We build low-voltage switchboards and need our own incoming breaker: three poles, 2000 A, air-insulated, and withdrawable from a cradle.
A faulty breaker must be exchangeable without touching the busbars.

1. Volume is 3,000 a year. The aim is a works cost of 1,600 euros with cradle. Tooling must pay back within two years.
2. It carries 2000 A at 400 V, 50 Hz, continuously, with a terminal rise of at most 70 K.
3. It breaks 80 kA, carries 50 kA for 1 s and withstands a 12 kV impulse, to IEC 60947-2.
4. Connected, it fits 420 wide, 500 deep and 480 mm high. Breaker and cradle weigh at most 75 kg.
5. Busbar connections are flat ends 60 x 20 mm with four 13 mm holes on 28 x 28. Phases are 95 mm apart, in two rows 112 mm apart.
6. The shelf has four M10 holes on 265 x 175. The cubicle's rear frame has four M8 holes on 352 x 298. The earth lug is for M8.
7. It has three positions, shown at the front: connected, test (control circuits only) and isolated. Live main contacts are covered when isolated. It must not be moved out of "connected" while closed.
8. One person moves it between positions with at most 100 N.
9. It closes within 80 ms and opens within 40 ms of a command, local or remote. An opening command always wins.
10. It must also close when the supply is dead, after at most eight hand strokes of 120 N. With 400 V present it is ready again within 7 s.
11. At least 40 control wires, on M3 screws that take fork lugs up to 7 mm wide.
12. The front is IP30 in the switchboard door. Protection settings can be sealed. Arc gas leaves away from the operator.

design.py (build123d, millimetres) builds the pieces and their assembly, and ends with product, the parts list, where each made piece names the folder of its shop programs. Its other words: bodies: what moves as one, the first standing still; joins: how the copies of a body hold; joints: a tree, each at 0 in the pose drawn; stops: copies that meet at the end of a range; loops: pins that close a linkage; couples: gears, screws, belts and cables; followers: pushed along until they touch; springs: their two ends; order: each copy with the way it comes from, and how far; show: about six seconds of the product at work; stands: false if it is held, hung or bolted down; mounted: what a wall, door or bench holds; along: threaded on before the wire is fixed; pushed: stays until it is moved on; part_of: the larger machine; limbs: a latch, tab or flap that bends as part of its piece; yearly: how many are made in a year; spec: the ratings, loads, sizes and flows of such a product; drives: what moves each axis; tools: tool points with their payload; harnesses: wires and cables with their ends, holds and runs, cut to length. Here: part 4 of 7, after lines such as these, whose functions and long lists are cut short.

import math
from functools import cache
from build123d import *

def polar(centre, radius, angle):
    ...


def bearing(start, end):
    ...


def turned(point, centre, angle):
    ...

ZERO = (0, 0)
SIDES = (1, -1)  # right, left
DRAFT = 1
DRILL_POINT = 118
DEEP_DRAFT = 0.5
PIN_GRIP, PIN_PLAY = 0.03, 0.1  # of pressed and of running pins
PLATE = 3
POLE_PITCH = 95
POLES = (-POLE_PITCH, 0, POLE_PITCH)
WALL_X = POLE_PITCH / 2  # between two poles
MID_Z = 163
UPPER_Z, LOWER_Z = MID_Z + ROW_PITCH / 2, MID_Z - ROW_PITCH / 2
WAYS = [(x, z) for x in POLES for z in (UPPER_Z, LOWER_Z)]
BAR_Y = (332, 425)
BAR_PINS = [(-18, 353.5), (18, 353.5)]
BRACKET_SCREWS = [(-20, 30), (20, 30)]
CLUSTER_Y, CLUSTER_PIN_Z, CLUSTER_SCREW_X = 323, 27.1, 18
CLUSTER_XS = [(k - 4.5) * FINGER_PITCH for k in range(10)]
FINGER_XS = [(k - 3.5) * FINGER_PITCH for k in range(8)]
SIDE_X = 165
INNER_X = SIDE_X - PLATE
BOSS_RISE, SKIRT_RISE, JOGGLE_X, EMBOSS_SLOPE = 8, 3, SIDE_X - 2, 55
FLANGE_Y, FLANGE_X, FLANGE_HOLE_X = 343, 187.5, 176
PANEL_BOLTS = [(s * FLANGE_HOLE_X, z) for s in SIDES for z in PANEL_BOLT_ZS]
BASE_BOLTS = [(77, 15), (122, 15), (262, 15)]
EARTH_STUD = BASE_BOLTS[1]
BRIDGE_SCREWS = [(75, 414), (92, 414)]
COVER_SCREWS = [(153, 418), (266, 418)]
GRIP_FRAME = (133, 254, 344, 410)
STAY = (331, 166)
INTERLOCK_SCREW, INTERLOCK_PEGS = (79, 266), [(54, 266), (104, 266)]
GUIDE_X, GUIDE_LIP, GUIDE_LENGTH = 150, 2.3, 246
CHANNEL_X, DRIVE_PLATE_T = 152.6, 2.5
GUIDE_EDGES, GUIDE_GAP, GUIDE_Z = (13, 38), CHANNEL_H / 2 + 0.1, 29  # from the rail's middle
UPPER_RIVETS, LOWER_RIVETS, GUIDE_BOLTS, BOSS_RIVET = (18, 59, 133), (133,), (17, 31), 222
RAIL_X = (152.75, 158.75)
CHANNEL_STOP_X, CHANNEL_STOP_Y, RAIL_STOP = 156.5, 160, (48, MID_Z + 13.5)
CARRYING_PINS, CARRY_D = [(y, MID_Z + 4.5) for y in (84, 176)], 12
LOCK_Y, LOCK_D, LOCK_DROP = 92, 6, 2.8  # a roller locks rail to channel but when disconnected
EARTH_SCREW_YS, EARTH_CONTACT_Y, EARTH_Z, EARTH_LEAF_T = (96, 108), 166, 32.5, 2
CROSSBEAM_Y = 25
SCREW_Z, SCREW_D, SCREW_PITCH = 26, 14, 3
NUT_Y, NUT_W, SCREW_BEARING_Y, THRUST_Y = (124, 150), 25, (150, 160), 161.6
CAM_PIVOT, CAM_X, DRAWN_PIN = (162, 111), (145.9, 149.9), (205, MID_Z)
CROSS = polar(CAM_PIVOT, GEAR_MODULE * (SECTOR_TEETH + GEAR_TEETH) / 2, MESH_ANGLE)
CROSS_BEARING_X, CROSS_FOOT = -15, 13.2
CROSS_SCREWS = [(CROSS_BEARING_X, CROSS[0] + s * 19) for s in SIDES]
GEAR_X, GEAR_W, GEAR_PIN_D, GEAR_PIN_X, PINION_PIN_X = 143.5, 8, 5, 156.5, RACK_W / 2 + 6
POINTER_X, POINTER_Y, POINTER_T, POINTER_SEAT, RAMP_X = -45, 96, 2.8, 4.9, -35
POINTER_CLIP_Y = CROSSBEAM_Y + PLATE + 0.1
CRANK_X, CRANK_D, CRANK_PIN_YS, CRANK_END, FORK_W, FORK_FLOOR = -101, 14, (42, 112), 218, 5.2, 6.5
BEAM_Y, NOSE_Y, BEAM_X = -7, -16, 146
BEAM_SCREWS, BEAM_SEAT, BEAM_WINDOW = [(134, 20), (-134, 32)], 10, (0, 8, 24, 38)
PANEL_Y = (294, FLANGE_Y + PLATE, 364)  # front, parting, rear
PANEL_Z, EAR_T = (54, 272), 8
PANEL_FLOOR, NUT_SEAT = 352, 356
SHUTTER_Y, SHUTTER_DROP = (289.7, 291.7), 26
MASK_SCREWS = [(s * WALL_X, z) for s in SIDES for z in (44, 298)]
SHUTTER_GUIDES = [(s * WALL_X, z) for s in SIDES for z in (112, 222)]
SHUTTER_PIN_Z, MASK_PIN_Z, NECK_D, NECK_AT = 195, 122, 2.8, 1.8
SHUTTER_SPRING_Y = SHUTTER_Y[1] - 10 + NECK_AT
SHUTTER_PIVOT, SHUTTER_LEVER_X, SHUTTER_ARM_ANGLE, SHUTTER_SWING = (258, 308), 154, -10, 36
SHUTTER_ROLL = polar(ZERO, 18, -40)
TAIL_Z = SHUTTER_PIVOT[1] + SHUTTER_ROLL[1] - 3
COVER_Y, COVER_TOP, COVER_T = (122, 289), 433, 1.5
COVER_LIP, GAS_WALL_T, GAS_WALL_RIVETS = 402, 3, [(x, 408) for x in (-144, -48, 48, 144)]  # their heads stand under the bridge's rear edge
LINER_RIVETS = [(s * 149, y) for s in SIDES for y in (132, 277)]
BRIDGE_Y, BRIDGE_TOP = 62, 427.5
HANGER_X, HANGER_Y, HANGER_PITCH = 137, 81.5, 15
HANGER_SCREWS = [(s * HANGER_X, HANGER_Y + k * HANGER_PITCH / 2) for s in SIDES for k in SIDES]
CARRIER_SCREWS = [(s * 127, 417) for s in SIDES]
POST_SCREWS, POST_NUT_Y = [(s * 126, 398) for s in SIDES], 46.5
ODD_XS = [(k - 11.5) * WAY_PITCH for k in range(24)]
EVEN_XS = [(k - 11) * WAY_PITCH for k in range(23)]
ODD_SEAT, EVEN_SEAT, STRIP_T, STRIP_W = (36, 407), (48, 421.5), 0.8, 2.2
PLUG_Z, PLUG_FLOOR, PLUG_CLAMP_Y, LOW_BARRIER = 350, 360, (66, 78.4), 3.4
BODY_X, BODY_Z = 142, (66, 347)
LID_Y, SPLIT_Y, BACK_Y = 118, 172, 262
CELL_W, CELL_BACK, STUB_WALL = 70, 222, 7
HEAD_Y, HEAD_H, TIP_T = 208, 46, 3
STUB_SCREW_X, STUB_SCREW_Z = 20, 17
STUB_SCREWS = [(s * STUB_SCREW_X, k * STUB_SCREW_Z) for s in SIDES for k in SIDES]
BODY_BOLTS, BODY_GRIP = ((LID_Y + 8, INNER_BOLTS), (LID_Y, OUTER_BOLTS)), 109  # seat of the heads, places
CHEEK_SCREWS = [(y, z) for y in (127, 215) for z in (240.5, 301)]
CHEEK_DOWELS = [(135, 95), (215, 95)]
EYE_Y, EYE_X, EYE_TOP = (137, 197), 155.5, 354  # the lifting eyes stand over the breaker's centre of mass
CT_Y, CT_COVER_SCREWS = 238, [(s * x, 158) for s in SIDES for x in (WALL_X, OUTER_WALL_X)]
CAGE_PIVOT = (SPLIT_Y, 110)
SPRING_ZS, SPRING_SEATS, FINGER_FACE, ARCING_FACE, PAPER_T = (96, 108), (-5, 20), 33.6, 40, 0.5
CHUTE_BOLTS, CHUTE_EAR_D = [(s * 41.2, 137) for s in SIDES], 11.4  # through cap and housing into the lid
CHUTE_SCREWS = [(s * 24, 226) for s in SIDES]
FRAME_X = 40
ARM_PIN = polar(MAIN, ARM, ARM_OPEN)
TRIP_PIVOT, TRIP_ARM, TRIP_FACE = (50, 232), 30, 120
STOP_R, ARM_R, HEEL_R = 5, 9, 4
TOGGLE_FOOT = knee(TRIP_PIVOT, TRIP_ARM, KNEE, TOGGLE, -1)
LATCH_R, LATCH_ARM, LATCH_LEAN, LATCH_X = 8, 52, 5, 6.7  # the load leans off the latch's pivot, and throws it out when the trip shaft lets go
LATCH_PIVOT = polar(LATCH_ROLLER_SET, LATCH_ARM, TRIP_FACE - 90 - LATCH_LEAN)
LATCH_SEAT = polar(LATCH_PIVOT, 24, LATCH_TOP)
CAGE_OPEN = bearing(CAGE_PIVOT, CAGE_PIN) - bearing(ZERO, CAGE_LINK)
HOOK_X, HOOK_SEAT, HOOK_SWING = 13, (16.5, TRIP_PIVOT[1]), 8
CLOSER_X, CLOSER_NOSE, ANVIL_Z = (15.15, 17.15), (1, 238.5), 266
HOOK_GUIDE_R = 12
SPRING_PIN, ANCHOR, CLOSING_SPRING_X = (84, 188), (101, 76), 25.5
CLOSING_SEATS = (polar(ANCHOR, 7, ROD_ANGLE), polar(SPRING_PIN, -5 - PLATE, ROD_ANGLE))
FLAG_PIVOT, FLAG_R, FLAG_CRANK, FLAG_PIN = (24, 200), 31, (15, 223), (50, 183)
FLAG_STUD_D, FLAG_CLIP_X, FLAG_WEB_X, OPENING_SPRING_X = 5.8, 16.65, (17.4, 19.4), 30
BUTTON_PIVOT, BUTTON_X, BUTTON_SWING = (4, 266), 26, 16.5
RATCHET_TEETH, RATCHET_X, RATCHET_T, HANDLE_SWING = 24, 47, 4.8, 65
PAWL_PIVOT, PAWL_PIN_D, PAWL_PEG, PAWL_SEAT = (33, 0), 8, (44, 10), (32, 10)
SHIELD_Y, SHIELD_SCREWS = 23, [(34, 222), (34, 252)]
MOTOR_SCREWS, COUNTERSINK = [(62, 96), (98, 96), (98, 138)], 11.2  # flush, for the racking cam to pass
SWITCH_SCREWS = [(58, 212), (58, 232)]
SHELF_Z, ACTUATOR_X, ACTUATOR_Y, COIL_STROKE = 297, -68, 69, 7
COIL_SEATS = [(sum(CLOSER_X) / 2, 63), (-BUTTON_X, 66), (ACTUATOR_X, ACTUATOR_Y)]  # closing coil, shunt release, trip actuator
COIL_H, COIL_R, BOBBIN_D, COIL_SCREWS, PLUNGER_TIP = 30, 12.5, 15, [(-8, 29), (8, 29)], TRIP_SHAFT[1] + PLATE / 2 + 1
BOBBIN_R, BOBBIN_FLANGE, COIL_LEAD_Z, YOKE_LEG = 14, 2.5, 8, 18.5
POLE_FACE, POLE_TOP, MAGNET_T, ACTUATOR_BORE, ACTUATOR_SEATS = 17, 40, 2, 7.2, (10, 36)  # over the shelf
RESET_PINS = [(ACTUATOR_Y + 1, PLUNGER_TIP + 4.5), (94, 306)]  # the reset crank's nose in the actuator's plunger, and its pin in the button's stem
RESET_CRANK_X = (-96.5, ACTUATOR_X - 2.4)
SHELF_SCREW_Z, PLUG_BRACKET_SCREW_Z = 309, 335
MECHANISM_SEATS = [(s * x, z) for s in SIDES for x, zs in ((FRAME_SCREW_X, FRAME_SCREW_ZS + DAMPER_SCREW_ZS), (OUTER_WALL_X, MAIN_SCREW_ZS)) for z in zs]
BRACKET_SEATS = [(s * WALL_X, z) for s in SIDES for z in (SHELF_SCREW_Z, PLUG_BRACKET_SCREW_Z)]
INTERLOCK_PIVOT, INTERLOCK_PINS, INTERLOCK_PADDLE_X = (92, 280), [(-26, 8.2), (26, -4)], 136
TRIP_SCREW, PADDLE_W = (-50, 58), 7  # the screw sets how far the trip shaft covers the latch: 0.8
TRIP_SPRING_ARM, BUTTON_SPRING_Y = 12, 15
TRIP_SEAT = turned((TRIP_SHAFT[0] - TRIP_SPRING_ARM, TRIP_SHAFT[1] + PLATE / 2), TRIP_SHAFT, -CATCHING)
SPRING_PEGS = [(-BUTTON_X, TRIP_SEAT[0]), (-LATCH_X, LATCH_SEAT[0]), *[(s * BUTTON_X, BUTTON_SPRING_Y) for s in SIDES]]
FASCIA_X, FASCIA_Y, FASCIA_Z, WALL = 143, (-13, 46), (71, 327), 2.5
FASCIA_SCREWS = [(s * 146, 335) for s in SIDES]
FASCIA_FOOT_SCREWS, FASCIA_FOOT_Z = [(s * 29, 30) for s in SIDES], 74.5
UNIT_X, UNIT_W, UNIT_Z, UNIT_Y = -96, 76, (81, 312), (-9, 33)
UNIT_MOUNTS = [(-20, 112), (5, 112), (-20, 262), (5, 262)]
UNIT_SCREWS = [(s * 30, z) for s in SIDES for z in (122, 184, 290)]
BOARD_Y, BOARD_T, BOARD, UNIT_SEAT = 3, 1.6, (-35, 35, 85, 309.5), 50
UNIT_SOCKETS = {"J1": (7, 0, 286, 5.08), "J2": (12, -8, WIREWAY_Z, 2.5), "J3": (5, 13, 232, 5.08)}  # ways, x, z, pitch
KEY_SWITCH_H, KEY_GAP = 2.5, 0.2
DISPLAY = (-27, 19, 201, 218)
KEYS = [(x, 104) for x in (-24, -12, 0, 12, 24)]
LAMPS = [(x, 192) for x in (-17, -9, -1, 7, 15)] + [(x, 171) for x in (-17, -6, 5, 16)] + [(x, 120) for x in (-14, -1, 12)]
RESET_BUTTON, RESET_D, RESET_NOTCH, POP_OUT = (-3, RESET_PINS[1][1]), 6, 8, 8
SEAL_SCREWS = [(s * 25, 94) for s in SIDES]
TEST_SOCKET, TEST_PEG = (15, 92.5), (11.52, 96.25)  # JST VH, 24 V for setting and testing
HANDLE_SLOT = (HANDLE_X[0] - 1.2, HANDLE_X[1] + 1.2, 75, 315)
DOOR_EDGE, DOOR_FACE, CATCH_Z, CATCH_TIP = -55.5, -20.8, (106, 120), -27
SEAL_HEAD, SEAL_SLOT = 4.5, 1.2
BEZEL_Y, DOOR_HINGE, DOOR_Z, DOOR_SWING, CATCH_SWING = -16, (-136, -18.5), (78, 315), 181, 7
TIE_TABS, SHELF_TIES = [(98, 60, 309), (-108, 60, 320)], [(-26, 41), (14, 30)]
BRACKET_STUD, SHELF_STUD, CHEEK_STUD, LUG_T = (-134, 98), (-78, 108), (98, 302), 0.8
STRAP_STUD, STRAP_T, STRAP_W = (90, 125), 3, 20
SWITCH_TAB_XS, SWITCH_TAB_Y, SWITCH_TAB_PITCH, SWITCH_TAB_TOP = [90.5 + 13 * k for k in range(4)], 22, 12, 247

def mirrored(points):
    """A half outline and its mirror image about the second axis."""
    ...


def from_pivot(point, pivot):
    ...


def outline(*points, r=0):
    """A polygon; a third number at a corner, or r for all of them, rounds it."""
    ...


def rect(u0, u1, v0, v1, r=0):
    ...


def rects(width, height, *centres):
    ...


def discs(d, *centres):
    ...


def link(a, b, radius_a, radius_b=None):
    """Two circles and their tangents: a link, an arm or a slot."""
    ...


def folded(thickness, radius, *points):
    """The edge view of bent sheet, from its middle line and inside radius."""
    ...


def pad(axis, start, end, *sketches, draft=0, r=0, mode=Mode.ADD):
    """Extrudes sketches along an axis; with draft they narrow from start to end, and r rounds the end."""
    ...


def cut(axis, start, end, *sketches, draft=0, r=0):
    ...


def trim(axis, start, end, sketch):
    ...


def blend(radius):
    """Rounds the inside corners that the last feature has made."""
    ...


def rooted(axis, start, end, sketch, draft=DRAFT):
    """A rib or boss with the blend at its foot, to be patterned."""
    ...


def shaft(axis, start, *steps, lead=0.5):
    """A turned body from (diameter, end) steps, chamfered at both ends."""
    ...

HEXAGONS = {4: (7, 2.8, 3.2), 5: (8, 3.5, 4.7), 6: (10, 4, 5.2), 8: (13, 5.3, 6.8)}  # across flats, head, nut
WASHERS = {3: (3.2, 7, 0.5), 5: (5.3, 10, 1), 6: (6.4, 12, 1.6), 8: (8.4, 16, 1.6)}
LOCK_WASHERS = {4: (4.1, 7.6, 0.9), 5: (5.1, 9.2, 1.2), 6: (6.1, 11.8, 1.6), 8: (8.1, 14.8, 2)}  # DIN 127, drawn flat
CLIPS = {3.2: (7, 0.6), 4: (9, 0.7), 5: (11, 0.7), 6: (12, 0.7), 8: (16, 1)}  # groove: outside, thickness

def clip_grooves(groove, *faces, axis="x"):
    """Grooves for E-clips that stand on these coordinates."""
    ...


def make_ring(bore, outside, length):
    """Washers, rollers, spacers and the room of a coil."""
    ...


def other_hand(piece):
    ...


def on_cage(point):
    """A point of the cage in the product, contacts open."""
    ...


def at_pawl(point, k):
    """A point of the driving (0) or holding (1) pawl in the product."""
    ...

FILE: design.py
def make_switch_case():
    with BuildPart() as switch:
        pad("x", 82, 138, rect(0, 53, 204, 240, 2))
        pad("z", 240, 246, rects(1.5, 44, *[(x, 26) for x in range(84, 137, 13)]))
        pad("z", 240, SWITCH_TAB_TOP, rects(0.5, 4.8, *[(x, SWITCH_TAB_Y + k * SWITCH_TAB_PITCH) for x in SWITCH_TAB_XS for k in (-1, 0, 1)]))
        pad("x", 128, 138, *[link(p, (48, p[1]), 5.5) for p in SWITCH_SCREWS])
        pad("x", 138, BODY_X, discs(11, *SWITCH_SCREWS))
        cut("y", 34, 53, rects(18.2, 10.2, (POLE_PITCH, ARM_PIN[1])))
        cut("x", BODY_X - 12, BODY_X, discs(5, *SWITCH_SCREWS))
    return switch.part


def make_switch_plunger():
    with BuildPart() as plunger:
        pad("y", 34.5, ARM_PIN[0] - ARM_R, rects(18, 10, (POLE_PITCH, ARM_PIN[1])))
    return plunger.part


def make_coil_shelf():
    with BuildPart() as shelf:
        pad("x", -86, 56, folded(PLATE, PLATE, (50, SHELF_Z - 1.5), (LID_Y - 1.5, SHELF_Z - 1.5), (LID_Y - 1.5, 319)))
        pad("z", SHELF_Z - PLATE, SHELF_Z, rect(-36, 36, 8, 54, 3))
        cut("z", SHELF_Z - PLATE, SHELF_Z, discs(8, *COIL_SEATS[:2]), discs(10, COIL_SEATS[2]), discs(2.5, *SPRING_PEGS), rects(5, 3.5, *[(x, y + s * 4.25) for x, y in SHELF_TIES for s in SIDES]))
        cut("z", SHELF_Z - PLATE, SHELF_Z, discs(4, SHELF_STUD, TRIP_SCREW), discs(3, *[(x + u, y + v) for x, y in COIL_SEATS for u, v in COIL_SCREWS]))
        cut("y", LID_Y - PLATE, LID_Y, discs(5.5, *[(s * WALL_X, SHELF_SCREW_Z) for s in SIDES]))
    return shelf.part


def yoke_strap(height, thickness):
    top, foot = height + thickness / 2, thickness / 2
    pad("x", -14, 14, folded(thickness, thickness, (-11, top), (YOKE_LEG, top), (YOKE_LEG, foot), (34, foot)))
    cut("z", 0, thickness, discs(3.4, *COIL_SCREWS))


def make_coil_yoke():
    with BuildPart() as yoke:
        yoke_strap(COIL_H, PLATE)
        cut("z", COIL_H, COIL_H + PLATE, discs(12.3))
    return yoke.part


def make_actuator_yoke():
    with BuildPart() as yoke:
        yoke_strap(POLE_TOP + MAGNET_T, 2)
    return yoke.part


def spring_bore(floor):
    """Half of the actuator spring's room, drilled from the pole face."""
    cut("z", POLE_FACE, floor, discs(ACTUATOR_BORE))
    cut("z", floor, floor + math.copysign(1.2, floor - POLE_FACE), discs(ACTUATOR_BORE), draft=70)


def make_actuator_pole():
    """The magnet on its head holds the plunger up with 50 N against the spring's 32, until the winding turns the flux aside."""
    with BuildPart() as pole:
        shaft("z", POLE_FACE, (12, COIL_H), (16, POLE_TOP), lead=0.3)
        spring_bore(ACTUATOR_SEATS[1])
    return pole.part


def make_actuator_plunger():
    """Its shoulder lands on the shelf, and it keeps the breaker tripped until the reset crank lifts it by its neck."""
    neck = RESET_PINS[0][1] - SHELF_Z
    with BuildPart() as armature:
        shaft("z", PLUNGER_TIP - SHELF_Z, (10 - PIN_PLAY, neck - 2.1), (4, neck + 2.1), (10 - PIN_PLAY, COIL_STROKE), (12, POLE_FACE), lead=0.3)
        spring_bore(ACTUATOR_SEATS[0])
    return armature.part


def make_reset_crank():
    (left, right), (nose, pin) = RESET_CRANK_X, (from_pivot(point, LATCH_PIVOT) for point in RESET_PINS)
    elbow = polar(nose, 9, -12.5)
    with BuildPart() as crank:
        pad("y", -7, 7, folded(2, 2, (left + 1, 0), (left + 1, -11), (right - 1, -11), (right - 1, 0)))
        pad("x", right - 2, right, link(ZERO, elbow, 7, 1.5), link(elbow, nose, 1.5, 1), discs(4, nose))
        pad("x", left, left + 2, link(ZERO, pin, 7, 4.5))
        cut("x", left, right, discs(8), discs(4, pin))
    return crank.part


def make_bobbin():
    half = [(6, 0), (BOBBIN_R, 0.15), (BOBBIN_R, BOBBIN_FLANGE - 0.15), (BOBBIN_D / 2, BOBBIN_FLANGE, 0.5)]
    with BuildPart() as bobbin:
        revolve(Plane.XZ * outline(*half, *[(r, COIL_H - z, *rest) for r, z, *rest in half[::-1]]), Axis.Z)
        for end in (0, COIL_H):
            cut("z", end, COIL_H / 2, discs(12.5), draft=DEEP_DRAFT)
    return bobbin.part


def make_coil_winding():
    with BuildPart() as winding:
        revolve(Plane.XZ * rect(BOBBIN_D / 2, COIL_R, 0, COIL_H - 2 * BOBBIN_FLANGE, 0.5), Axis.Z)
    return winding.part


def make_coil_jacket():
    """Moulded between the bobbin's flanges, it seals the 400 V winding, 4 from the steel along their joint; its fin lies on the yoke, so that the coil can't turn."""
    with BuildPart() as jacket:
        pad("z", BOBBIN_FLANGE - 0.2, COIL_H - BOBBIN_FLANGE + 0.2, discs(2 * BOBBIN_R))
        pad("y", 10, YOKE_LEG - PLATE / 2 - 0.1, rects(17, 1.5, (0, COIL_H / 2)), draft=DRAFT)
        cut("z", 0, COIL_H, discs(2 * COIL_R))
        add(make_bobbin(), mode=Mode.SUBTRACT)
        cut("y", -BOBBIN_R, 0, link((-1.5, COIL_LEAD_Z), (1.5, COIL_LEAD_Z), 1.6))  # the leads are cast in here
    return jacket.part


def make_coil_rectifier():  # drawn with its bed of resin; its pins are soldered between the coil's leads and the winding under the jacket
    with BuildPart() as bridge:
        pad("z", -6, 6, rect(-8, 8, -BOBBIN_R - 5, 3 - BOBBIN_R))
        cut("z", -6, 6, discs(2 * BOBBIN_R))
    return bridge.part


def make_coil_core():
    with BuildPart() as core:
        shaft("z", -PLATE, (8 + PIN_GRIP, 0), (12, 9), lead=0.3)
        cut("z", -PLATE, 9, discs(4.2))
    return core.part


def plunger(tip):
    with BuildPart() as armature:
        shaft("z", tip - SHELF_Z, (4, 9 + COIL_STROKE), (12, COIL_H + 17), (18, COIL_H + 19), lead=0.8)
        clip_grooves(3.2, -PLATE - CLIPS[3.2][1], axis="z")
    return armature.part


def make_trip_plunger():
    return plunger(PLUNGER_TIP)


def make_closing_plunger():
    return plunger(ANVIL_Z + 5.6)


def cheek():
    """The breaker's right side plate; its tail lifts the shutter lever, and its cranked eye takes a hoist's hook."""
    corners = [(53, 76), (228, 76, 4), (228, 240), (262, 276, 10), (305, 276, 2), (305, TAIL_Z - 9.5), (297, TAIL_Z, 3), (240, TAIL_Z, 4), (228, 312, 4), (53, 312)]
    (start, end), middle, root = EYE_Y, BODY_X + PLATE / 2, 308
    pad("x", BODY_X, BODY_X + PLATE, outline(*corners))
    cut("x", BODY_X, BODY_X + PLATE, rect(start - PLATE, end + PLATE, root - 4, EYE_TOP, 1))
    pad("y", start, end, folded(PLATE, PLATE, (middle, root - 6), (middle, root), (EYE_X, root + EYE_X - middle), (EYE_X, EYE_TOP)))
    cut("x", EYE_X - PLATE, EYE_X + PLATE, link((start + 19, EYE_TOP - 17), (end - 19, EYE_TOP - 17), 9))
    cut("x", BODY_X, BODY_X + PLATE, discs(5.5, *CHEEK_SCREWS), discs(8, *CHEEK_DOWELS), discs(10, *CARRYING_PINS), rect(122, 208, 108, 140, 10))
    cut("x", BODY_X, BODY_X + PLATE, outline((104, 201), (202, 201), (202, 292), (128, 292), (128, 247), (140, 247), (140, 229), (104, 229), r=5))


def make_right_cheek(countersunk=True):
    with BuildPart() as plate:
        cheek()
        pin = polar(INTERLOCK_PIVOT, math.hypot(*INTERLOCK_PINS[0]), bearing(ZERO, INTERLOCK_PINS[0]))
        cut("x", BODY_X, BODY_X + PLATE, discs(5.5, *MOTOR_SCREWS, *SWITCH_SCREWS), discs(4, INTERLOCK_PIVOT), link(pin, turned(pin, INTERLOCK_PIVOT, 16), 2.8))
        if countersunk:
            cut("x", BODY_X + PLATE, BODY_X, discs(COUNTERSINK, *MOTOR_SCREWS), draft=45)
    return plate.part

def make_left_cheek():
    with BuildPart() as plate:
        cheek()
        cut("x", BODY_X, BODY_X + PLATE, rect(UNIT_SEAT, UNIT_SEAT + 2.5 * PLATE, *BODY_Z), discs(4, CHEEK_STUD), discs(6, STRAP_STUD))
        for z in {z for _, z in UNIT_MOUNTS}:
            pad("z", z - 12, z + 12, folded(PLATE, PLATE, (BODY_X + 1.5, 58), (BODY_X + 1.5, UNIT_SEAT + 1.5), (84, UNIT_SEAT + 1.5)))
        cut("y", UNIT_SEAT, UNIT_SEAT + PLATE, discs(3.9, *[(-UNIT_X - x, z) for x, z in UNIT_MOUNTS]))
    return other_hand(plate.part)


def make_earth_strap():
    """Carries an earth fault from the mechanism to the left cheek."""
    (y, z), inner, outer = STRAP_STUD, -FRAME_X - PLATE - STRAP_T / 2, STRAP_T / 2 - BODY_X
    with BuildPart() as strap:
        pad("y", y - STRAP_W / 2, y + STRAP_W / 2, folded(STRAP_T, STRAP_T, (inner, z + 10), (inner, z - 24), (outer, z - 24), (outer, z + 10)))
        cut("x", -BODY_X, -FRAME_X, discs(7, STRAP_STUD))
    return strap.part


def make_carrying_pin():
    with BuildPart() as pin:
        shaft("z", BODY_X + 0.2, (9.8, BODY_X + PLATE), (CARRY_D, RAIL_X[1] - 0.2))
    return pin.part


def make_interlock_lever():
    with BuildPart() as lever:
        pad("x", 0, 2, *[link(ZERO, pin, 7, 5) for pin in INTERLOCK_PINS])
        cut("x", 0, 2, discs(6), discs(5, *INTERLOCK_PINS))
    return lever.part


def make_interlock_stud():
    with BuildPart() as stud:
        shaft("z", -PLATE, (4 + PIN_GRIP, 0), (6 - PIN_PLAY, 2.4), (10, 4), lead=0.3)
    return stud.part


# Fascia and trip unit


def door_catch():
    """The arm on the fascia whose barb springs over the door's edge."""
    root, barb, x = FASCIA_Y[0], DOOR_FACE - 0.2, DOOR_EDGE + 0.3
    with BuildPart(mode=Mode.PRIVATE) as arm:
        pad("z", *CATCH_Z, outline((x, root), (x + 2.6, root), (x + 1.8, root - 0.8, 1), (x + 1.5, CATCH_TIP), (x + 0.2, CATCH_TIP), (x, barb - 3), (x - 1.1, barb - 0.5), (x - 1.1, barb), (x, barb)))
        trim("x", x - 2, x + 3, outline((root, CATCH_Z[0]), (root, CATCH_Z[1]), (CATCH_TIP, CATCH_Z[1] - 0.3, 3), (CATCH_TIP, CATCH_Z[0] + 0.3, 3)))
    return arm.part


def catch_cores(mode=Mode.SUBTRACT):
    """The window under the barb, and the slot for a sealing wire."""
    inside, x, middle = FASCIA_Y[0] + WALL, DOOR_EDGE + 0.3, sum(CATCH_Z) / 2
    pad("y", inside, DOOR_FACE - 0.2, rect(x - 3.5, x + 0.1, CATCH_Z[0] - 0.5, CATCH_Z[1] + 0.5), draft=DEEP_DRAFT, mode=mode)
    pad("y", inside, CATCH_TIP + 2.5, rect(x - 3, x + 3.2, middle - 0.9, middle + 0.9), draft=DEEP_DRAFT, mode=mode)


def make_fascia():
    (front, flange), (low, high), (left, right) = FASCIA_Y, FASCIA_Z, HANDLE_SLOT[:2]
    windows = [(s * BUTTON_X, z, h) for s in SIDES for z, h in ((242, 26), (199.5, 11))]
    inside, unit = front + WALL, (UNIT_X - UNIT_W / 2, UNIT_X + UNIT_W / 2)
    with BuildPart() as fascia:
        pad("y", flange, front, rect(-FASCIA_X - 1, FASCIA_X + 1, low - 0.5, high + 1, 3.5), draft=DRAFT, r=1.5)
        pad("y", flange + 7, flange, outline(*mirrored([(160, 206), (160, 365)]), r=3), draft=DRAFT, r=1)
        cut("y", flange + 7, flange + WALL, rect(WALL - 160, 160 - WALL, 200, 365 - WALL, 1.5), draft=DRAFT, r=1)
        cut("y", flange + 7, inside, rect(WALL - FASCIA_X - 1.1, FASCIA_X + 1.1 - WALL, low + WALL - 0.6, high - WALL + 1.1, 2.5), draft=DRAFT, r=1)
        cut("y", flange, flange + 7, rect(155.8, 163, 255.8, 283.2, 1), draft=DRAFT)  # passes the interlock cam
        pad("y", flange + WALL, flange + 7, discs(16, *FASCIA_SCREWS), draft=DRAFT)
        cut("y", flange, flange + 4, discs(12, *FASCIA_SCREWS), draft=DRAFT, r=0.8)
        cut("y", flange, flange + 7, discs(5.5, *FASCIA_SCREWS))
        pad("y", inside, 42, *[rect(x - 6, x + 6, low + 1, FASCIA_FOOT_Z + 0.26) for x, _ in FASCIA_FOOT_SCREWS], draft=DEEP_DRAFT)
        cut("z", low - 1, low, discs(11, *FASCIA_FOOT_SCREWS))
        cut("z", low, FASCIA_FOOT_Z, discs(5.5, *FASCIA_FOOT_SCREWS))
        pad("y", inside, front + 4.5, *[rect(x - 16, x + 16, z - h / 2 - 3, z + h / 2 + 4, 2) for x, z, h in windows], draft=DRAFT)
        blend(0.6)
        cut("y", front, front + 4.5, *[rect(x - 15.2, x + 15.2, z - h / 2 - 1.8, z + h / 2 + 1, 1.3) for x, z, h in windows], draft=14)
        ribs = [(-52, left - 5, z) for z in (125, 165, 290)] + [(right + 5, FASCIA_X - 7, z) for z in (135, 200, 265)]
        pad("y", inside, front + 7.5, *[link((x0, z), (x1, z), 0.7) for x0, x1, z in ribs], draft=DEEP_DRAFT)
        blend(0.6)
        pad("y", inside, SHIELD_Y - 0.5, rect(left - 1.7, right + 1.7, low + 1, 316.8, 2), draft=DEEP_DRAFT)
        blend(0.6)
        cut("y", SHIELD_Y, 8, outline((left - 4, 135), (left + 2, 135), (left + 2, 105), (right + 4, 105), (right + 4, 222), (left - 4, 222)), draft=DEEP_DRAFT)
        pad("y", SHIELD_Y - 0.5, SHIELD_Y + 2, rect(left - 1.3, right + 1.3, 297, 316.4, 2))
        cut("y", front, SHIELD_Y, rect(*HANDLE_SLOT, 1), draft=DEEP_DRAFT)
        pad("y", front, BEZEL_Y, rect(DOOR_HINGE[0] - 3.5, DOOR_EDGE, DOOR_Z[0] - 1, DOOR_Z[1] + 1, 1), draft=DRAFT)
        blend(0.6)
        cut("y", inside, BEZEL_Y + WALL, rect(unit[0] - 3.2, unit[1] + 0.2, UNIT_Z[0] - 1.7, UNIT_Z[1] + 1.7, 1.5), draft=DRAFT, r=0.8)
        cut("y", BEZEL_Y, inside, rect(*unit, *UNIT_Z, 1), draft=DRAFT)
        for z0, z1 in ((DOOR_Z[0] - 4.2, DOOR_Z[0] - 0.2), (DOOR_Z[1] + 0.2, DOOR_Z[1] + 4.2)):
            pad("y", front, DOOR_HINGE[1] - 2.8, rect(DOOR_HINGE[0] - 2.9, DOOR_HINGE[0] + 2.9, z0, z1), draft=DEEP_DRAFT)
            fillet(fascia.edges(Select.LAST).filter_by(Axis.Z).group_by(Axis.Y)[0], 2.5)
            cut("z", z0, z1, discs(2, DOOR_HINGE))
        add(door_catch())
        catch_cores()
    return fascia.part


def make_door():
    left, back, (low, high) = DOOR_HINGE[0], BEZEL_Y - 0.2, DOOR_Z
    reset = (UNIT_X + RESET_BUTTON[0], RESET_BUTTON[1])
    with BuildPart() as door:
        pad("y", back, DOOR_FACE, rect(left, DOOR_EDGE, low, high, 1.5), draft=DRAFT, r=0.3)
        cut("y", back, DOOR_FACE + 2, rect(left + 2, DOOR_EDGE - 2, low + 2, high - 2, 1), draft=DRAFT, r=0.8)
        pad("y", DOOR_FACE, CATCH_TIP, *[link((DOOR_EDGE - 3, CATCH_Z[0] + 1), (DOOR_EDGE - 3, CATCH_Z[1] - 1), 0.9)], draft=DRAFT, r=0.6)  # finger tab, with an eye for the seal
        blend(0.6)
        pad("y", DOOR_FACE, DOOR_FACE - 1, discs(8, reset))
        blend(0.6)
        cut("y", DOOR_FACE - 1, back, discs(5, reset))
        cut("x", DOOR_EDGE - 4, DOOR_EDGE - 2, discs(2, (CATCH_TIP + 3, sum(CATCH_Z) / 2)))
        for z, way in zip(DOOR_Z, SIDES):
            pad("z", z, z + 8.5 * way, discs(4.4, DOOR_HINGE))
            cut("z", z, z + 6.5 * way, discs(2.2, DOOR_HINGE))
            cut("z", z + 6.5 * way, z + 7.1 * way, discs(2.2, DOOR_HINGE), draft=DRILL_POINT / 2)
    return door.part


def make_unit_case():
    front, rear = UNIT_Y
    half, (x, z) = UNIT_W / 2, TEST_SOCKET
    with BuildPart() as case:
        pad("y", rear, front, rect(-half - 0.4, half + 0.4, UNIT_Z[0] - 0.4, UNIT_Z[1] + 0.4, 3), draft=DEEP_DRAFT, r=0.8)
        cut("y", rear, front + 2, rect(1.6 - half, half - 1.6, UNIT_Z[0] + 1.6, UNIT_Z[1] - 1.6, 1.3), draft=DEEP_DRAFT, r=0.6)
        for end, d, centres in ((BOARD_Y, 6, UNIT_SCREWS), (front + 7, 7, SEAL_SCREWS), (BOARD_Y - 1.5, 4.8, LAMPS)):  # bosses and light shafts
            pad("y", front + 2, end, discs(d, *centres), draft=DEEP_DRAFT)
            blend(0.5)
        pad("y", front + 2, BOARD_Y - 2, rects(5.4, 1.1, *[(math.copysign(half - 3.5, u), v) for u, v in UNIT_SCREWS]), draft=DEEP_DRAFT)
        cut("y", BOARD_Y, front + 1.5, discs(2.4, *UNIT_SCREWS), draft=DEEP_DRAFT)
        cut("y", front, front + 0.2, rect(-35, 35, 226, 297, 1), rect(-35, 35, 183, 224, 1), rect(-35, 35, 113, 181, 1))
        cut("y", front, front + 2, rect(*DISPLAY, 0.6), discs(RESET_D + 0.3, RESET_BUTTON), *[rect(u - 4.2, u + 4.2, v - 4.2, v + 4.2, 1) for u, v in KEYS], rect(x - 5.3, x + 5.3, z - 5.3, z + 5.3, 0.6))
        cut("y", front, BOARD_Y, discs(2.6, *LAMPS), draft=DEEP_DRAFT)
        cut("y", front, front + 7, discs(4, *SEAL_SCREWS))
    return case.part


def make_unit_back():  # its posts press the board on the case's bosses
    rear, half = UNIT_Y[1], UNIT_W / 2
    with BuildPart() as back:
        pad("y", rear, rear + 2, rect(-half - 0.4, half + 0.4, UNIT_Z[0] - 0.4, UNIT_Z[1] + 0.4, 3))
        pad("y", rear, rear - 2.5, rect(1.8 - half, half - 1.8, UNIT_Z[0] + 1.8, UNIT_Z[1] - 1.8, 2), draft=DRAFT)
        cut("y", rear - 2.5, rear, rect(3.1 - half, half - 3.1, UNIT_Z[0] + 3.1, UNIT_Z[1] - 3.1, 1), draft=DRAFT, r=0.6)
        for x, z in UNIT_SCREWS:
            add(Pos(x, 0, z) * rooted("y", rear, BOARD_Y + BOARD_T, discs(10.5), DEEP_DRAFT))
        pad("y", rear + 2, UNIT_SEAT, discs(7.5, *UNIT_MOUNTS), draft=DEEP_DRAFT)
        blend(0.8)
        cut("y", rear + 2, BOARD_Y + 5, discs(7.3, *UNIT_SCREWS), draft=DEEP_DRAFT, r=0.5)
        cut("y", BOARD_Y, rear, discs(3.2, *UNIT_SCREWS))
        cut("y", UNIT_SEAT, rear + 1.5, discs(2.9, *UNIT_MOUNTS), draft=DEEP_DRAFT)
        cut("y", rear, rear + 2, *[rect(x - ways * pitch / 2 - 6, x + ways * pitch / 2 + 6, z - 13, z + 13, 3) for ways, x, z, pitch in UNIT_SOCKETS.values()])
        cut("y", rear - 2.5, rear + 2, discs(RESET_D + 0.2, RESET_BUTTON))
    return back.part


def make_unit_board():
    with BuildPart() as board:
        pad("z", 0, BOARD_T, rect(*BOARD))
        cut("z", 0, BOARD_T, discs(3.2, *UNIT_SCREWS), discs(1.45, TEST_PEG), link(RESET_BUTTON, polar(RESET_BUTTON, RESET_NOTCH, 90), RESET_NOTCH / 2))
    return board.part


def make_display_lens():
    x0, x1, z0, z1 = DISPLAY
    with BuildPart() as lens:
        pad("y", 0.2, 2, rect(x0 + 0.1, x1 - 0.1, z0 + 0.1, z1 - 0.1, 0.6))
        pad("y", 2, 3.2, rect(x0 - 2, x1 + 2, z0 - 2, z1 + 2, 1))
    return lens.part


def make_keypad():  # its stems stand on the board's switches
    with BuildPart() as keypad:
        pad("y", 2, 3.2, rect(-31, 31, 98.5, 111, 1))
        pad("y", 2, -1.5, *[rect(x - 4, x + 4, z - 4, z + 4, 1) for x, z in KEYS], draft=DRAFT, r=0.5)
        pad("y", 3.2, BOARD_Y - KEY_SWITCH_H - KEY_GAP - UNIT_Y[0], discs(5, *KEYS), draft=DRAFT)
        pad("y", 3.2, BOARD_Y - UNIT_Y[0], discs(3, *[(x + s * 5, z + 5) for x, z in KEYS[::2] for s in SIDES]), draft=DRAFT)  # feet
    return keypad.part


def make_reset_button():
    """It jumps out when the trip unit has tripped the breaker; pressed back, it arms the actuator again."""
    front, eye = UNIT_Y[0] - 1.5, RESET_PINS[1][0]
    with BuildPart() as button:
        shaft("y", front, (RESET_D, BOARD_Y), lead=0)
        fillet(button.faces().sort_by(Axis.Y)[0].edges(), 1)
        for s in SIDES:  # its stem, eye and cores
            pad("x", 0, s * 1.5, outline(*[(y, z, *r) for z, y, *r in mirrored([(2.5, BOARD_Y - 1), (2.5, eye - 5, 1), (5.5, eye - 5, 1.5), (5.5, eye + 5, 3)])]), draft=DRAFT)
            cut("x", s * RESET_D / 2, s * 1, rect(front + 3, BOARD_Y - 2, -1.4, 1.4, 1), draft=DRAFT, r=0.7)
        cut("x", -1.5, 1.5, link((eye, -0.7), (eye, 0.7), 2.1))
    return button.part


def make_key_cover():
    with BuildPart() as cover:
        pad("y", 0, -4.5, rect(-35, 35, 88, 112, 2), draft=DRAFT, r=0.8)
        rooms = [rect(x - 5.25, x + 5.25, z - 5, z + 6, 0.8) for x, z in KEYS] + [rect(s * 30.8, s * 33.2, 99, 110, 0.8) for s in SIDES]
        rooms += [rect(x0, x1, 89.8, 97.5, 0.8) for x0, x1 in ((-33.2, -28), (-22, 22), (28, 33.2))] + [link((x - 1, 90.4), (x + 1, 90.4), 0.7) for x, _ in SEAL_SCREWS]
        cut("y", 0, -2.7, *rooms, draft=DRAFT, r=0.5)
        pad("y", -4.5, -9, link((0, 90.5), (0, 96), 1), draft=2, r=0.7)  # eye for the seal
        blend(0.5)
        cut("x", -1, 1, discs(2, (-6.6, 93)))
        cut("y", 0, -4.5, discs(3.3, *SEAL_SCREWS))
    return cover.part


def make_seal_screw():
    with BuildPart() as screw:
        shaft("z", -9, (3, -2), (2.3, 0), (7, SEAL_HEAD))
        cut("z", SEAL_HEAD, SEAL_HEAD - SEAL_SLOT, rects(8, SEAL_SLOT))
        cut("y", -4, 4, discs(1.5, (0, 1.7)))
    return screw.part


# Where the copies stand


def on_x(x, point, way=1):
    return Plane((x, *point), x_dir=(0, 1, 0), z_dir=(way, 0, 0)).location


def on_y(y, point, way=-1):
    return Plane((point[0], y, point[1]), x_dir=(1, 0, 0), z_dir=(0, way, 0)).location


def under(z, point):
    return Pos(*point, z) * Rot(180, 0, 0)


def both(x, points, way=1):
    """On the right side, then on the left, facing outward (1) or inward (-1)."""
    return [on_x(s * x, p, s * way) for s in SIDES for p in points]


def lever(x, pivot, angle=0):
    return Pos(x, *pivot) * Rot(angle, 0, 0)


def spanning(a, radius_a, b, radius_b):
    return polar(a, radius_a, bearing(a, b)), polar(b, radius_b, bearing(b, a))


def upright(y, low, high=SHELF_Z - PLATE):
    return (y, low), (y, high)


SKIRT_X, CHEEK_X, WASHER = SIDE_X + SKIRT_RISE, BODY_X + PLATE, WASHERS[8][2]
EARTH_CLAMP_X = -SKIRT_X - WASHER - HEXAGONS[8][2]
LINK_X, FLAG_LINK_X = 6.3, -15.3
BOLTED = [(s, p) for s in SIDES for p in BASE_BOLTS if (s, p) != (-1, EARTH_STUD)]
BOSS_RIVETS = [(BOSS_RIVET, MID_Z + s * GUIDE_Z) for s in SIDES]
GUIDE_SCREWS = [(y, MID_Z - GUIDE_Z) for y in GUIDE_BOLTS]
TERMINALS = [(y, (x, z)) for (y, z), xs in ((ODD_SEAT, ODD_XS), (EVEN_SEAT, EVEN_XS)) for x in xs]
SHUTTER_ROLL_AT = (SHUTTER_PIVOT[0] + SHUTTER_ROLL[0], SHUTTER_PIVOT[1] + SHUTTER_ROLL[1])
SHORT_PINS = [(POLE_PITCH, ARM_PIN), (-POLE_PITCH, ARM_PIN), (0, TOGGLE_FOOT)]
POLE_NAMES, COIL_NAMES, SIDE_NAMES = ("L1", "L2", "L3"), ("closing coil", "shunt release", "trip actuator"), ("right", "left")

# Coil springs: wire, outside, free length, and for each copy (x, body, body, end, end)
SPRINGS = {
    "Closing spring": (4, 28, 116, [(s * CLOSING_SPRING_X, "spring rods", f"{side} spring seat", *CLOSING_SEATS) for s, side in zip(SIDES, SIDE_NAMES)]),
    "Opening spring": (2, 14, 64, [(s * OPENING_SPRING_X, "breaker", "main shaft", *spanning(FLAG_PIVOT, -4, ARM_PIN, -4)) for s in SIDES]),
    "Contact spring": (0.9, 5, 29, [(x + u, f"cage {pole}", f"fingers {pole}", *(on_cage((y, z)) for y in SPRING_SEATS)) for x, pole in zip(POLES, POLE_NAMES) for u in FINGER_XS for z in SPRING_ZS]),
    "Shutter spring": (0.6, 6.5, 40, [(s * WALL_X, "cradle", "shutter", *upright(SHUTTER_SPRING_Y, MASK_PIN_Z - NECK_D / 2 - 0.3, SHUTTER_PIN_Z + NECK_D / 2 + 0.3)) for s in SIDES]),
    "Latch spring": (0.7, 6.5, 18, [(-LATCH_X, "trip latch", "breaker", *upright(LATCH_SEAT[0], LATCH_SEAT[1] + 0.7))]),
    "Trip spring": (0.45, 5.5, 12.5, [(-BUTTON_X, "trip shaft", "breaker", *upright(TRIP_SEAT[0], TRIP_SEAT[1] + 0.5))]),
    "Hook spring": (0.6, 6.5, 28, [(HOOK_X, "closing hook", "breaker", *spanning(HOOK_SEAT, 0, TRIP_PIVOT, HOOK_GUIDE_R + 0.5))]),
    "Button spring": (0.6, 6.5, 28, [(s * BUTTON_X, name, "breaker", *upright(BUTTON_SPRING_Y, BUTTON_PIVOT[1] + 4.5)) for s, name in zip(SIDES, ("close button", "open button"))]),
    "Pawl spring": (0.4, 4, 16, [(RATCHET_X, pawl, on, at_pawl(PAWL_SEAT, k), at_pawl(PAWL_PEG, k)) for k, (pawl, on) in enumerate((("driving pawl", "handle"), ("holding pawl", "breaker")))]),
    "Plunger spring": (0.8, 15, 19, [(x, "breaker", name, *upright(y, SHELF_Z + COIL_H + PLATE, SHELF_Z + COIL_H + 17)) for (x, y), name in zip(COIL_SEATS[:2], COIL_NAMES)]),
    "Actuator spring": (0.9, 7, 49, [(ACTUATOR_X, "trip actuator", "breaker", *upright(ACTUATOR_Y, *(SHELF_Z + z for z in ACTUATOR_SEATS)))]),
}


def make_spring(name):
    wire, outside, _, seats = SPRINGS[name]
    return make_ring(outside - 2 * wire, outside, round(math.dist(*seats[0][3:]), 2))


def make_hooked_spring(name):
    """A tension spring: its length runs to the middle of the wire in each hook."""
    wire, outside, _, seats = SPRINGS[name]
    length, eye = round(math.dist(*seats[0][3:]), 2), outside / 2 - 0.9 * wire
    centres = (0, eye + wire / 2), (0, length - eye - wire / 2)
    with BuildPart() as spring:
        pad("z", outside - wire, length - outside + wire, discs(outside) - discs(outside - 2 * wire))
        pad("y", -wire / 2, wire / 2, link(*centres, eye + 0.7 * wire) - link(*centres, eye))
        trim("z", 0, length, discs(2 * outside))
    return spring.part


def spring_places(name):
    return [lever(x, a, bearing(a, b) - 90) for x, _, _, a, b in SPRINGS[name][3]]


HERE, AT_RAIL, AT_CRANK, AT_UNIT = [Location()], [Pos(0, 0, MID_Z)], [Pos(CRANK_X, 0, SCREW_Z)], [Pos(UNIT_X, UNIT_Y[0], 0)]
AT_CT = [Pos(x, CT_Y, LOWER_Z) for x in POLES]
ABOVE_AND_BELOW = [Pos(x, 0, z) * Rot(0, turn, 0) for x, z in WAYS for turn in (0, 180)]
CAGES = [lever(x, CAGE_PIVOT, CAGE_OPEN) for x in POLES]
COILS = [Pos(*seat, SHELF_Z) for seat in COIL_SEATS]
RIGHT, LEFT, REAR, FRONT, ABOVE, BELOW = [1, 0, 0], [-1, 0, 0], [0, 1, 0], [0, -1, 0], [0, 0, 1], [0, 0, -1]
BONDS = {  # the face under each earth lug, its sheet's thickness and piece, and the way its wire leaves
    "bracket": (under(PLUG_Z - 2, BRACKET_STUD), 2, "Plug bracket-1", FRONT),
    "shelf": (Pos(*SHELF_STUD, SHELF_Z), PLATE, "Coil shelf-1", LEFT),
    "cheek": (on_x(-BODY_X, CHEEK_STUD), PLATE, "Left cheek-1", FRONT),
}
LOCKED = {  # each lock washer lies on the seat of a screw or nut, and lifts it
    "Base lock washer": ("Base bolt", 8),
    "Cover lock washer": ("Cover screw", 4),
    "Bridge lock washer": ("Bridge screw", 5),
    "Stay lock washer": ("Stay nut", 6),
    "Interlock lock washer": ("Interlock screw", 4),
    "Guide lock washer": ("Guide nut", 5),
    "Panel lock washer": ("Panel bolt", 8),
    "Stud lock washer": ("Stud nut", 8),
    "Carrier lock washer": ("Carrier screw", 5),
    "Hanger lock washer": ("Hanger screw", 5),
}
SECURED = {  # what the breaker shakes has a serrated washer under its head or nut
    3: ("Shield screw", "Yoke screw"),
    4: ("Horn screw", "Plug screw", "Bonding nut"),
    5: ("Cluster screw", "Chute screw", "Cheek screw", "Switch screw", "Shelf screw", "Plug bracket screw"),
    6: ("Frame screw", "Pillar screw", "Keeper screw", "Bearing screw", "Damper screw"),
}

PLACES = {
    # Cradle frame
    "Right side plate": HERE,
    "Left side plate": HERE,
    "Base plate": HERE,
    "Crossbeam": HERE,
    "Beam nut": [on_y(CROSSBEAM_Y + PLATE, p, 1) for p in BEAM_SCREWS],
    "Base nut": [on_x(s * INNER_X, p, -s) for s, p in BOLTED],
    "Base washer": both(SKIRT_X, BASE_BOLTS),
    "Base bolt": [on_x(s * (SKIRT_X + WASHER), p, s) for s, p in BOLTED],
    "Earth stud": [on_x(-INNER_X, EARTH_STUD)],
    "Earth nut": [on_x(x, EARTH_STUD, -1) for x in (-SKIRT_X - WASHER, EARTH_CLAMP_X - WASHER - LOCK_WASHERS[8][2])],
    "Earth washer": [on_x(EARTH_CLAMP_X, EARTH_STUD, -1)],
    "Earth lock washer": [on_x(EARTH_CLAMP_X - WASHER, EARTH_STUD, -1)],
    "Top cover": HERE,
    "Cover nut": both(INNER_X - COVER_T, COVER_SCREWS, -1),
    "Cover screw": both(SIDE_X, COVER_SCREWS),
    "Cover liner": [Pos(0, 0, COVER_TOP - COVER_T)],
    "Liner rivet": [Pos(*p, COVER_TOP) for p in LINER_RIVETS],
    "Gas wall": [Pos(0, COVER_Y[0] + COVER_T, 0)],
    "Gas wall rivet": [on_y(COVER_Y[0], p) for p in GAS_WALL_RIVETS],
    "Grip": [Pos(s * SIDE_X, sum(GRIP_FRAME[:2]) / 2, 0) * Rot(0, 0, 90 - 90 * s) for s in SIDES],
    "Bridge": HERE,
    "Bridge nut": both(INNER_X - 2, BRIDGE_SCREWS, -1) + [on_y(BRIDGE_Y + 2, p, 1) for p in CARRIER_SCREWS],
    "Bridge washer": both(SIDE_X, BRIDGE_SCREWS),
    "Bridge screw": both(SIDE_X + 1, BRIDGE_SCREWS),
    "Front beam": HERE,
    "Beam screw": [on_y(BEAM_SEAT, p) for p in BEAM_SCREWS],
    "Panel stay": both(INNER_X + BOSS_RISE, [STAY]),
    "Stay washer": both(SIDE_X + BOSS_RISE, [STAY]),
    "Stay nut": both(SIDE_X + BOSS_RISE + WASHER, [STAY]),
    "Interlock cam": [Pos(INNER_X, 0, 0)],
    "Interlock insert": [on_x(INNER_X, INTERLOCK_SCREW)],
    "Interlock screw": [on_x(SIDE_X, INTERLOCK_SCREW)],
    # Rails
    "Right upper guide": AT_RAIL,
    "Right lower guide": AT_RAIL,
    "Left upper guide": AT_RAIL,
    "Left lower guide": AT_RAIL,
    "Cam bearing": [lever(s * (GUIDE_X + INNER_X) / 2, CAM_PIVOT) for s in SIDES],
    "Guide rivet": both(SIDE_X, [(y, MID_Z + GUIDE_Z) for y in UPPER_RIVETS] + [(y, MID_Z - GUIDE_Z) for y in LOWER_RIVETS]),
    "Guide spacer": both(INNER_X, BOSS_RIVETS),
    "Boss rivet": both(SIDE_X + BOSS_RISE, BOSS_RIVETS),
    "Guide screw": both(GUIDE_X + 4, GUIDE_SCREWS, -1),
    "Guide washer": both(SIDE_X, GUIDE_SCREWS),
    "Guide nut": both(SIDE_X + 1, GUIDE_SCREWS),
    "Channel stop": [Pos(s * CHANNEL_STOP_X, CHANNEL_STOP_Y, MID_Z + 37.2) for s in SIDES],
    "Earth leaf": [Pos(s * GUIDE_X, 0, MID_Z + EARTH_Z) * Rot(0, 90 - 90 * s, 0) for s in SIDES],
    "Earth leaf screw": both(GUIDE_X - EARTH_LEAF_T, [(y, MID_Z + EARTH_Z) for y in EARTH_SCREW_YS], -1),
    "Right channel": AT_RAIL,
    "Left channel": AT_RAIL,
    "Rail stop": both(INNER_X - 8.2, [RAIL_STOP]),
    "Drive plate": both(CHANNEL_X - DRIVE_PLATE_T, [DRAWN_PIN]),
    "Drive pin": both(CHANNEL_X - DRIVE_PLATE_T, [DRAWN_PIN]),
    "Lock roller": both(RAIL_X[0], [(LOCK_Y, MID_Z - GUIDE_GAP + LOCK_D / 2)]),
    "Rail": [Pos(s * sum(RAIL_X) / 2, 0, MID_Z) for s in SIDES],
    "Handle packer": [Pos(s * (RAIL_X[0] - PLATE / 2), 0, MID_Z) for s in SIDES],
    "Right rail handle": HERE,
    "Left rail handle": HERE,
    # Racking drive
    "Lead screw": [Pos(0, 0, SCREW_Z)],
    "Stop sleeve": [on_y(CROSSBEAM_Y + PLATE, (0, SCREW_Z), 1)],
    "Screw bearing": HERE,
    "Screw bush": [on_y(SCREW_BEARING_Y[1], (0, SCREW_Z), 1)],
    "Thrust washer": [on_y(THRUST_Y, (0, SCREW_Z), 1)],
    "Thrust nut": [on_y(THRUST_Y + WASHER, (0, SCREW_Z), 1)],
    "Racking nut": HERE,
    "Rack": HERE,
    "Push plate": HERE,
    "Pointer rod": [Pos(POINTER_X, 0, SCREW_Z) * Rot(0, 45, 0)],
    "Pointer clip": [on_y(POINTER_CLIP_Y, (POINTER_X, SCREW_Z), 1)],
    "Pointer": [Pos(POINTER_X, NOSE_Y, SCREW_Z)],
    "Cross shaft": [lever(0, CROSS)],
    "Cross bearing": [lever(CROSS_BEARING_X, CROSS, -90)],
    "Cross bearing screw": [Pos(*p, PLATE + CROSS_FOOT) for p in CROSS_SCREWS],
    "Rack pinion": [lever(0, CROSS)],
    "Side gear": [lever(s * GEAR_X, CROSS) * Rot(0, 0, 90 - 90 * s) for s in SIDES],
    "Gear pin": [on_y(CROSS[0] - 11, (x, CROSS[1]), 1) for x in (GEAR_PIN_X, -GEAR_PIN_X, PINION_PIN_X)],
    "Racking cam": [lever(s * sum(CAM_X) / 2, CAM_PIVOT) for s in SIDES],
    "Cam hub": both(SIDE_X, [CAM_PIVOT]),
    "Hub ring": both(SIDE_X + 0.1, [CAM_PIVOT]),
    "Crank grip": AT_CRANK,
    "Crank arm": AT_CRANK,
    "Crank shank": AT_CRANK,
    "Crank pin": [Pos(CRANK_X, y, SCREW_Z - 6) for y in CRANK_PIN_YS],
    # Rear panel, clusters and shutter
    "Rear panel": HERE,
    "Mask insert": [on_y(PANEL_Y[0], p) for p in MASK_SCREWS + SHUTTER_GUIDES],
    "Panel washer": [on_y(y, p, way) for y, way in ((FLANGE_Y, -1), (PANEL_Y[1] + EAR_T, 1)) for p in PANEL_BOLTS],
    "Panel bolt": [on_y(FLANGE_Y - WASHER, p) for p in PANEL_BOLTS],
    "Panel nut": [on_y(PANEL_Y[1] + EAR_T + WASHER, p, 1) for p in PANEL_BOLTS],
    "Terminal bar": [Pos(x, 0, z) for x, z in WAYS],
    "Bar bracket": ABOVE_AND_BELOW,
    "Bar pin": [Pos(x + u, y, z - 13) for x, z in WAYS for u, y in BAR_PINS],
    "Bracket screw": [at * on_y(PANEL_Y[2] + PLATE, p, 1) for at in ABOVE_AND_BELOW for p in BRACKET_SCREWS],
    "Bracket nut": [at * on_y(NUT_SEAT, p) for at in ABOVE_AND_BELOW for p in BRACKET_SCREWS],
    "Cluster frame": [Pos(x, CLUSTER_Y, z) for x, z in WAYS],
    "Cluster screw": [on_y(BAR_Y[0] - 2, (x + s * CLUSTER_SCREW_X, z)) for x, z in WAYS for s in SIDES],
    "Cluster finger": [at * Pos(x, CLUSTER_Y, 0) for at in ABOVE_AND_BELOW for x in CLUSTER_XS],
    "Cluster spring": [at * Pos(0, CLUSTER_Y, 0) for at in ABOVE_AND_BELOW],
    "Cluster pin": [at * on_x(-35, (CLUSTER_Y, CLUSTER_PIN_Z)) for at in ABOVE_AND_BELOW],
    "Shutter mask": [Pos(0, PANEL_Y[0], 0)],
    "Mask screw": [on_y(PANEL_Y[0] - 2, p) for p in MASK_SCREWS],
    "Shutter": [Pos(0, SHUTTER_Y[0], 0)],
    "Shutter pin": [on_y(SHUTTER_Y[1], (s * WALL_X, SHUTTER_PIN_Z)) for s in SIDES],
    "Mask pin": [on_y(SHUTTER_Y[1] + 2, (s * WALL_X, MASK_PIN_Z)) for s in SIDES],
    "Shutter guide": [on_y(PANEL_Y[0] - 2, p) for p in SHUTTER_GUIDES],
    "Shutter spring": spring_places("Shutter spring"),
    "Shutter lever": [lever(s * SHUTTER_LEVER_X, SHUTTER_PIVOT) for s in SIDES],
    "Lever pin": both(SHUTTER_LEVER_X + 1.5, [SHUTTER_ROLL_AT], -1),
    "Shutter stud": both(SIDE_X, [SHUTTER_PIVOT]),
    "Stud clip": both(SHUTTER_LEVER_X - 2.6, [SHUTTER_PIVOT]),
    "Stud washer": both(SIDE_X, [SHUTTER_PIVOT]),
    "Stud nut": both(SIDE_X + WASHER, [SHUTTER_PIVOT]),
    # Control terminals
    "Terminal carrier": HERE,
    "Terminal front": HERE,
    "Odd strip": [Pos(x, 0, 0) for x in ODD_XS],
    "Even strip": [Pos(x, 0, 0) for x in EVEN_XS],
    "Terminal insert": [on_y(y, p) for y, p in TERMINALS],
    "Terminal screw": [on_y(y - STRIP_T - 0.5, p) for y, p in TERMINALS],
    "Carrier washer": [on_y(BRIDGE_Y - 4, p) for p in CARRIER_SCREWS],
    "Carrier screw": [on_y(BRIDGE_Y - 5, p) for p in CARRIER_SCREWS],
    "Post screw": [on_y(BRIDGE_Y + 2, p, 1) for p in POST_SCREWS],
    "Post nut": [on_y(POST_NUT_Y, p) for p in POST_SCREWS],
    "Terminal hanger": [Pos(s * HANGER_X, HANGER_Y, 0) * Rot(0, 0, 90 - 90 * s) for s in SIDES],
    "Hanger nut": [under(BRIDGE_TOP - 4, p) for p in HANGER_SCREWS],
    "Hanger washer": [Pos(*p, BRIDGE_TOP) for p in HANGER_SCREWS],
    "Hanger screw": [Pos(*p, BRIDGE_TOP + 1) for p in HANGER_SCREWS],
    # Poles
    "Pole base": HERE,
    "Base insert": both(BODY_X, CHEEK_SCREWS[2:]) + [Pos(x + u, y, BODY_Z[1]) for x in POLES for u, y in CHUTE_SCREWS],
    "Cover insert": [on_y(BACK_Y, p, 1) for p in CT_COVER_SCREWS],
    "Pole lid": HERE,
    "Lid insert": both(BODY_X, CHEEK_SCREWS[:2]) + [on_y(LID_Y, p) for p in BRACKET_SEATS],
    "Frame insert": [on_y(LID_Y, p) for p in MECHANISM_SEATS],
    "Chute insert": [Pos(x + u, y, BODY_Z[1] - 0.2) for x in POLES for u, y in CHUTE_BOLTS],
    "Body bolt": [on_y(y - WASHER, p) for y, bolts in BODY_BOLTS for p in bolts],
    "Body washer": [on_y(y + grip, p, way) for grip, way in ((0, -1), (BODY_GRIP, 1)) for y, bolts in BODY_BOLTS for p in bolts],

    "Body nut": [on_y(y + BODY_GRIP + WASHER, p, 1) for y, bolts in BODY_BOLTS for p in bolts],
    "Upper stub": [Pos(x, 0, UPPER_Z) for x in POLES],
    "Lower stub": [Pos(x, 0, LOWER_Z) for x in POLES],
    "Stub plate": [Pos(x, CELL_BACK + STUB_WALL, z + s * STUB_SCREW_Z) for x, z in WAYS for s in SIDES],
    "Stub washer": [on_y(CELL_BACK + STUB_WALL + 2, (x + u, z + v), 1) for x, z in WAYS for u, v in STUB_SCREWS],
    "Stub screw": [on_y(CELL_BACK + STUB_WALL + 2.5, (x + u, z + v), 1) for x, z in WAYS for u, v in STUB_SCREWS],
    "Fixed tip": [Pos(x, HEAD_Y, UPPER_Z) for x in POLES],
    "Arc horn": [Pos(x, 0, UPPER_Z) for x in POLES],
    "Arcing tip": [Pos(x, HEAD_Y, UPPER_Z) for x in POLES],
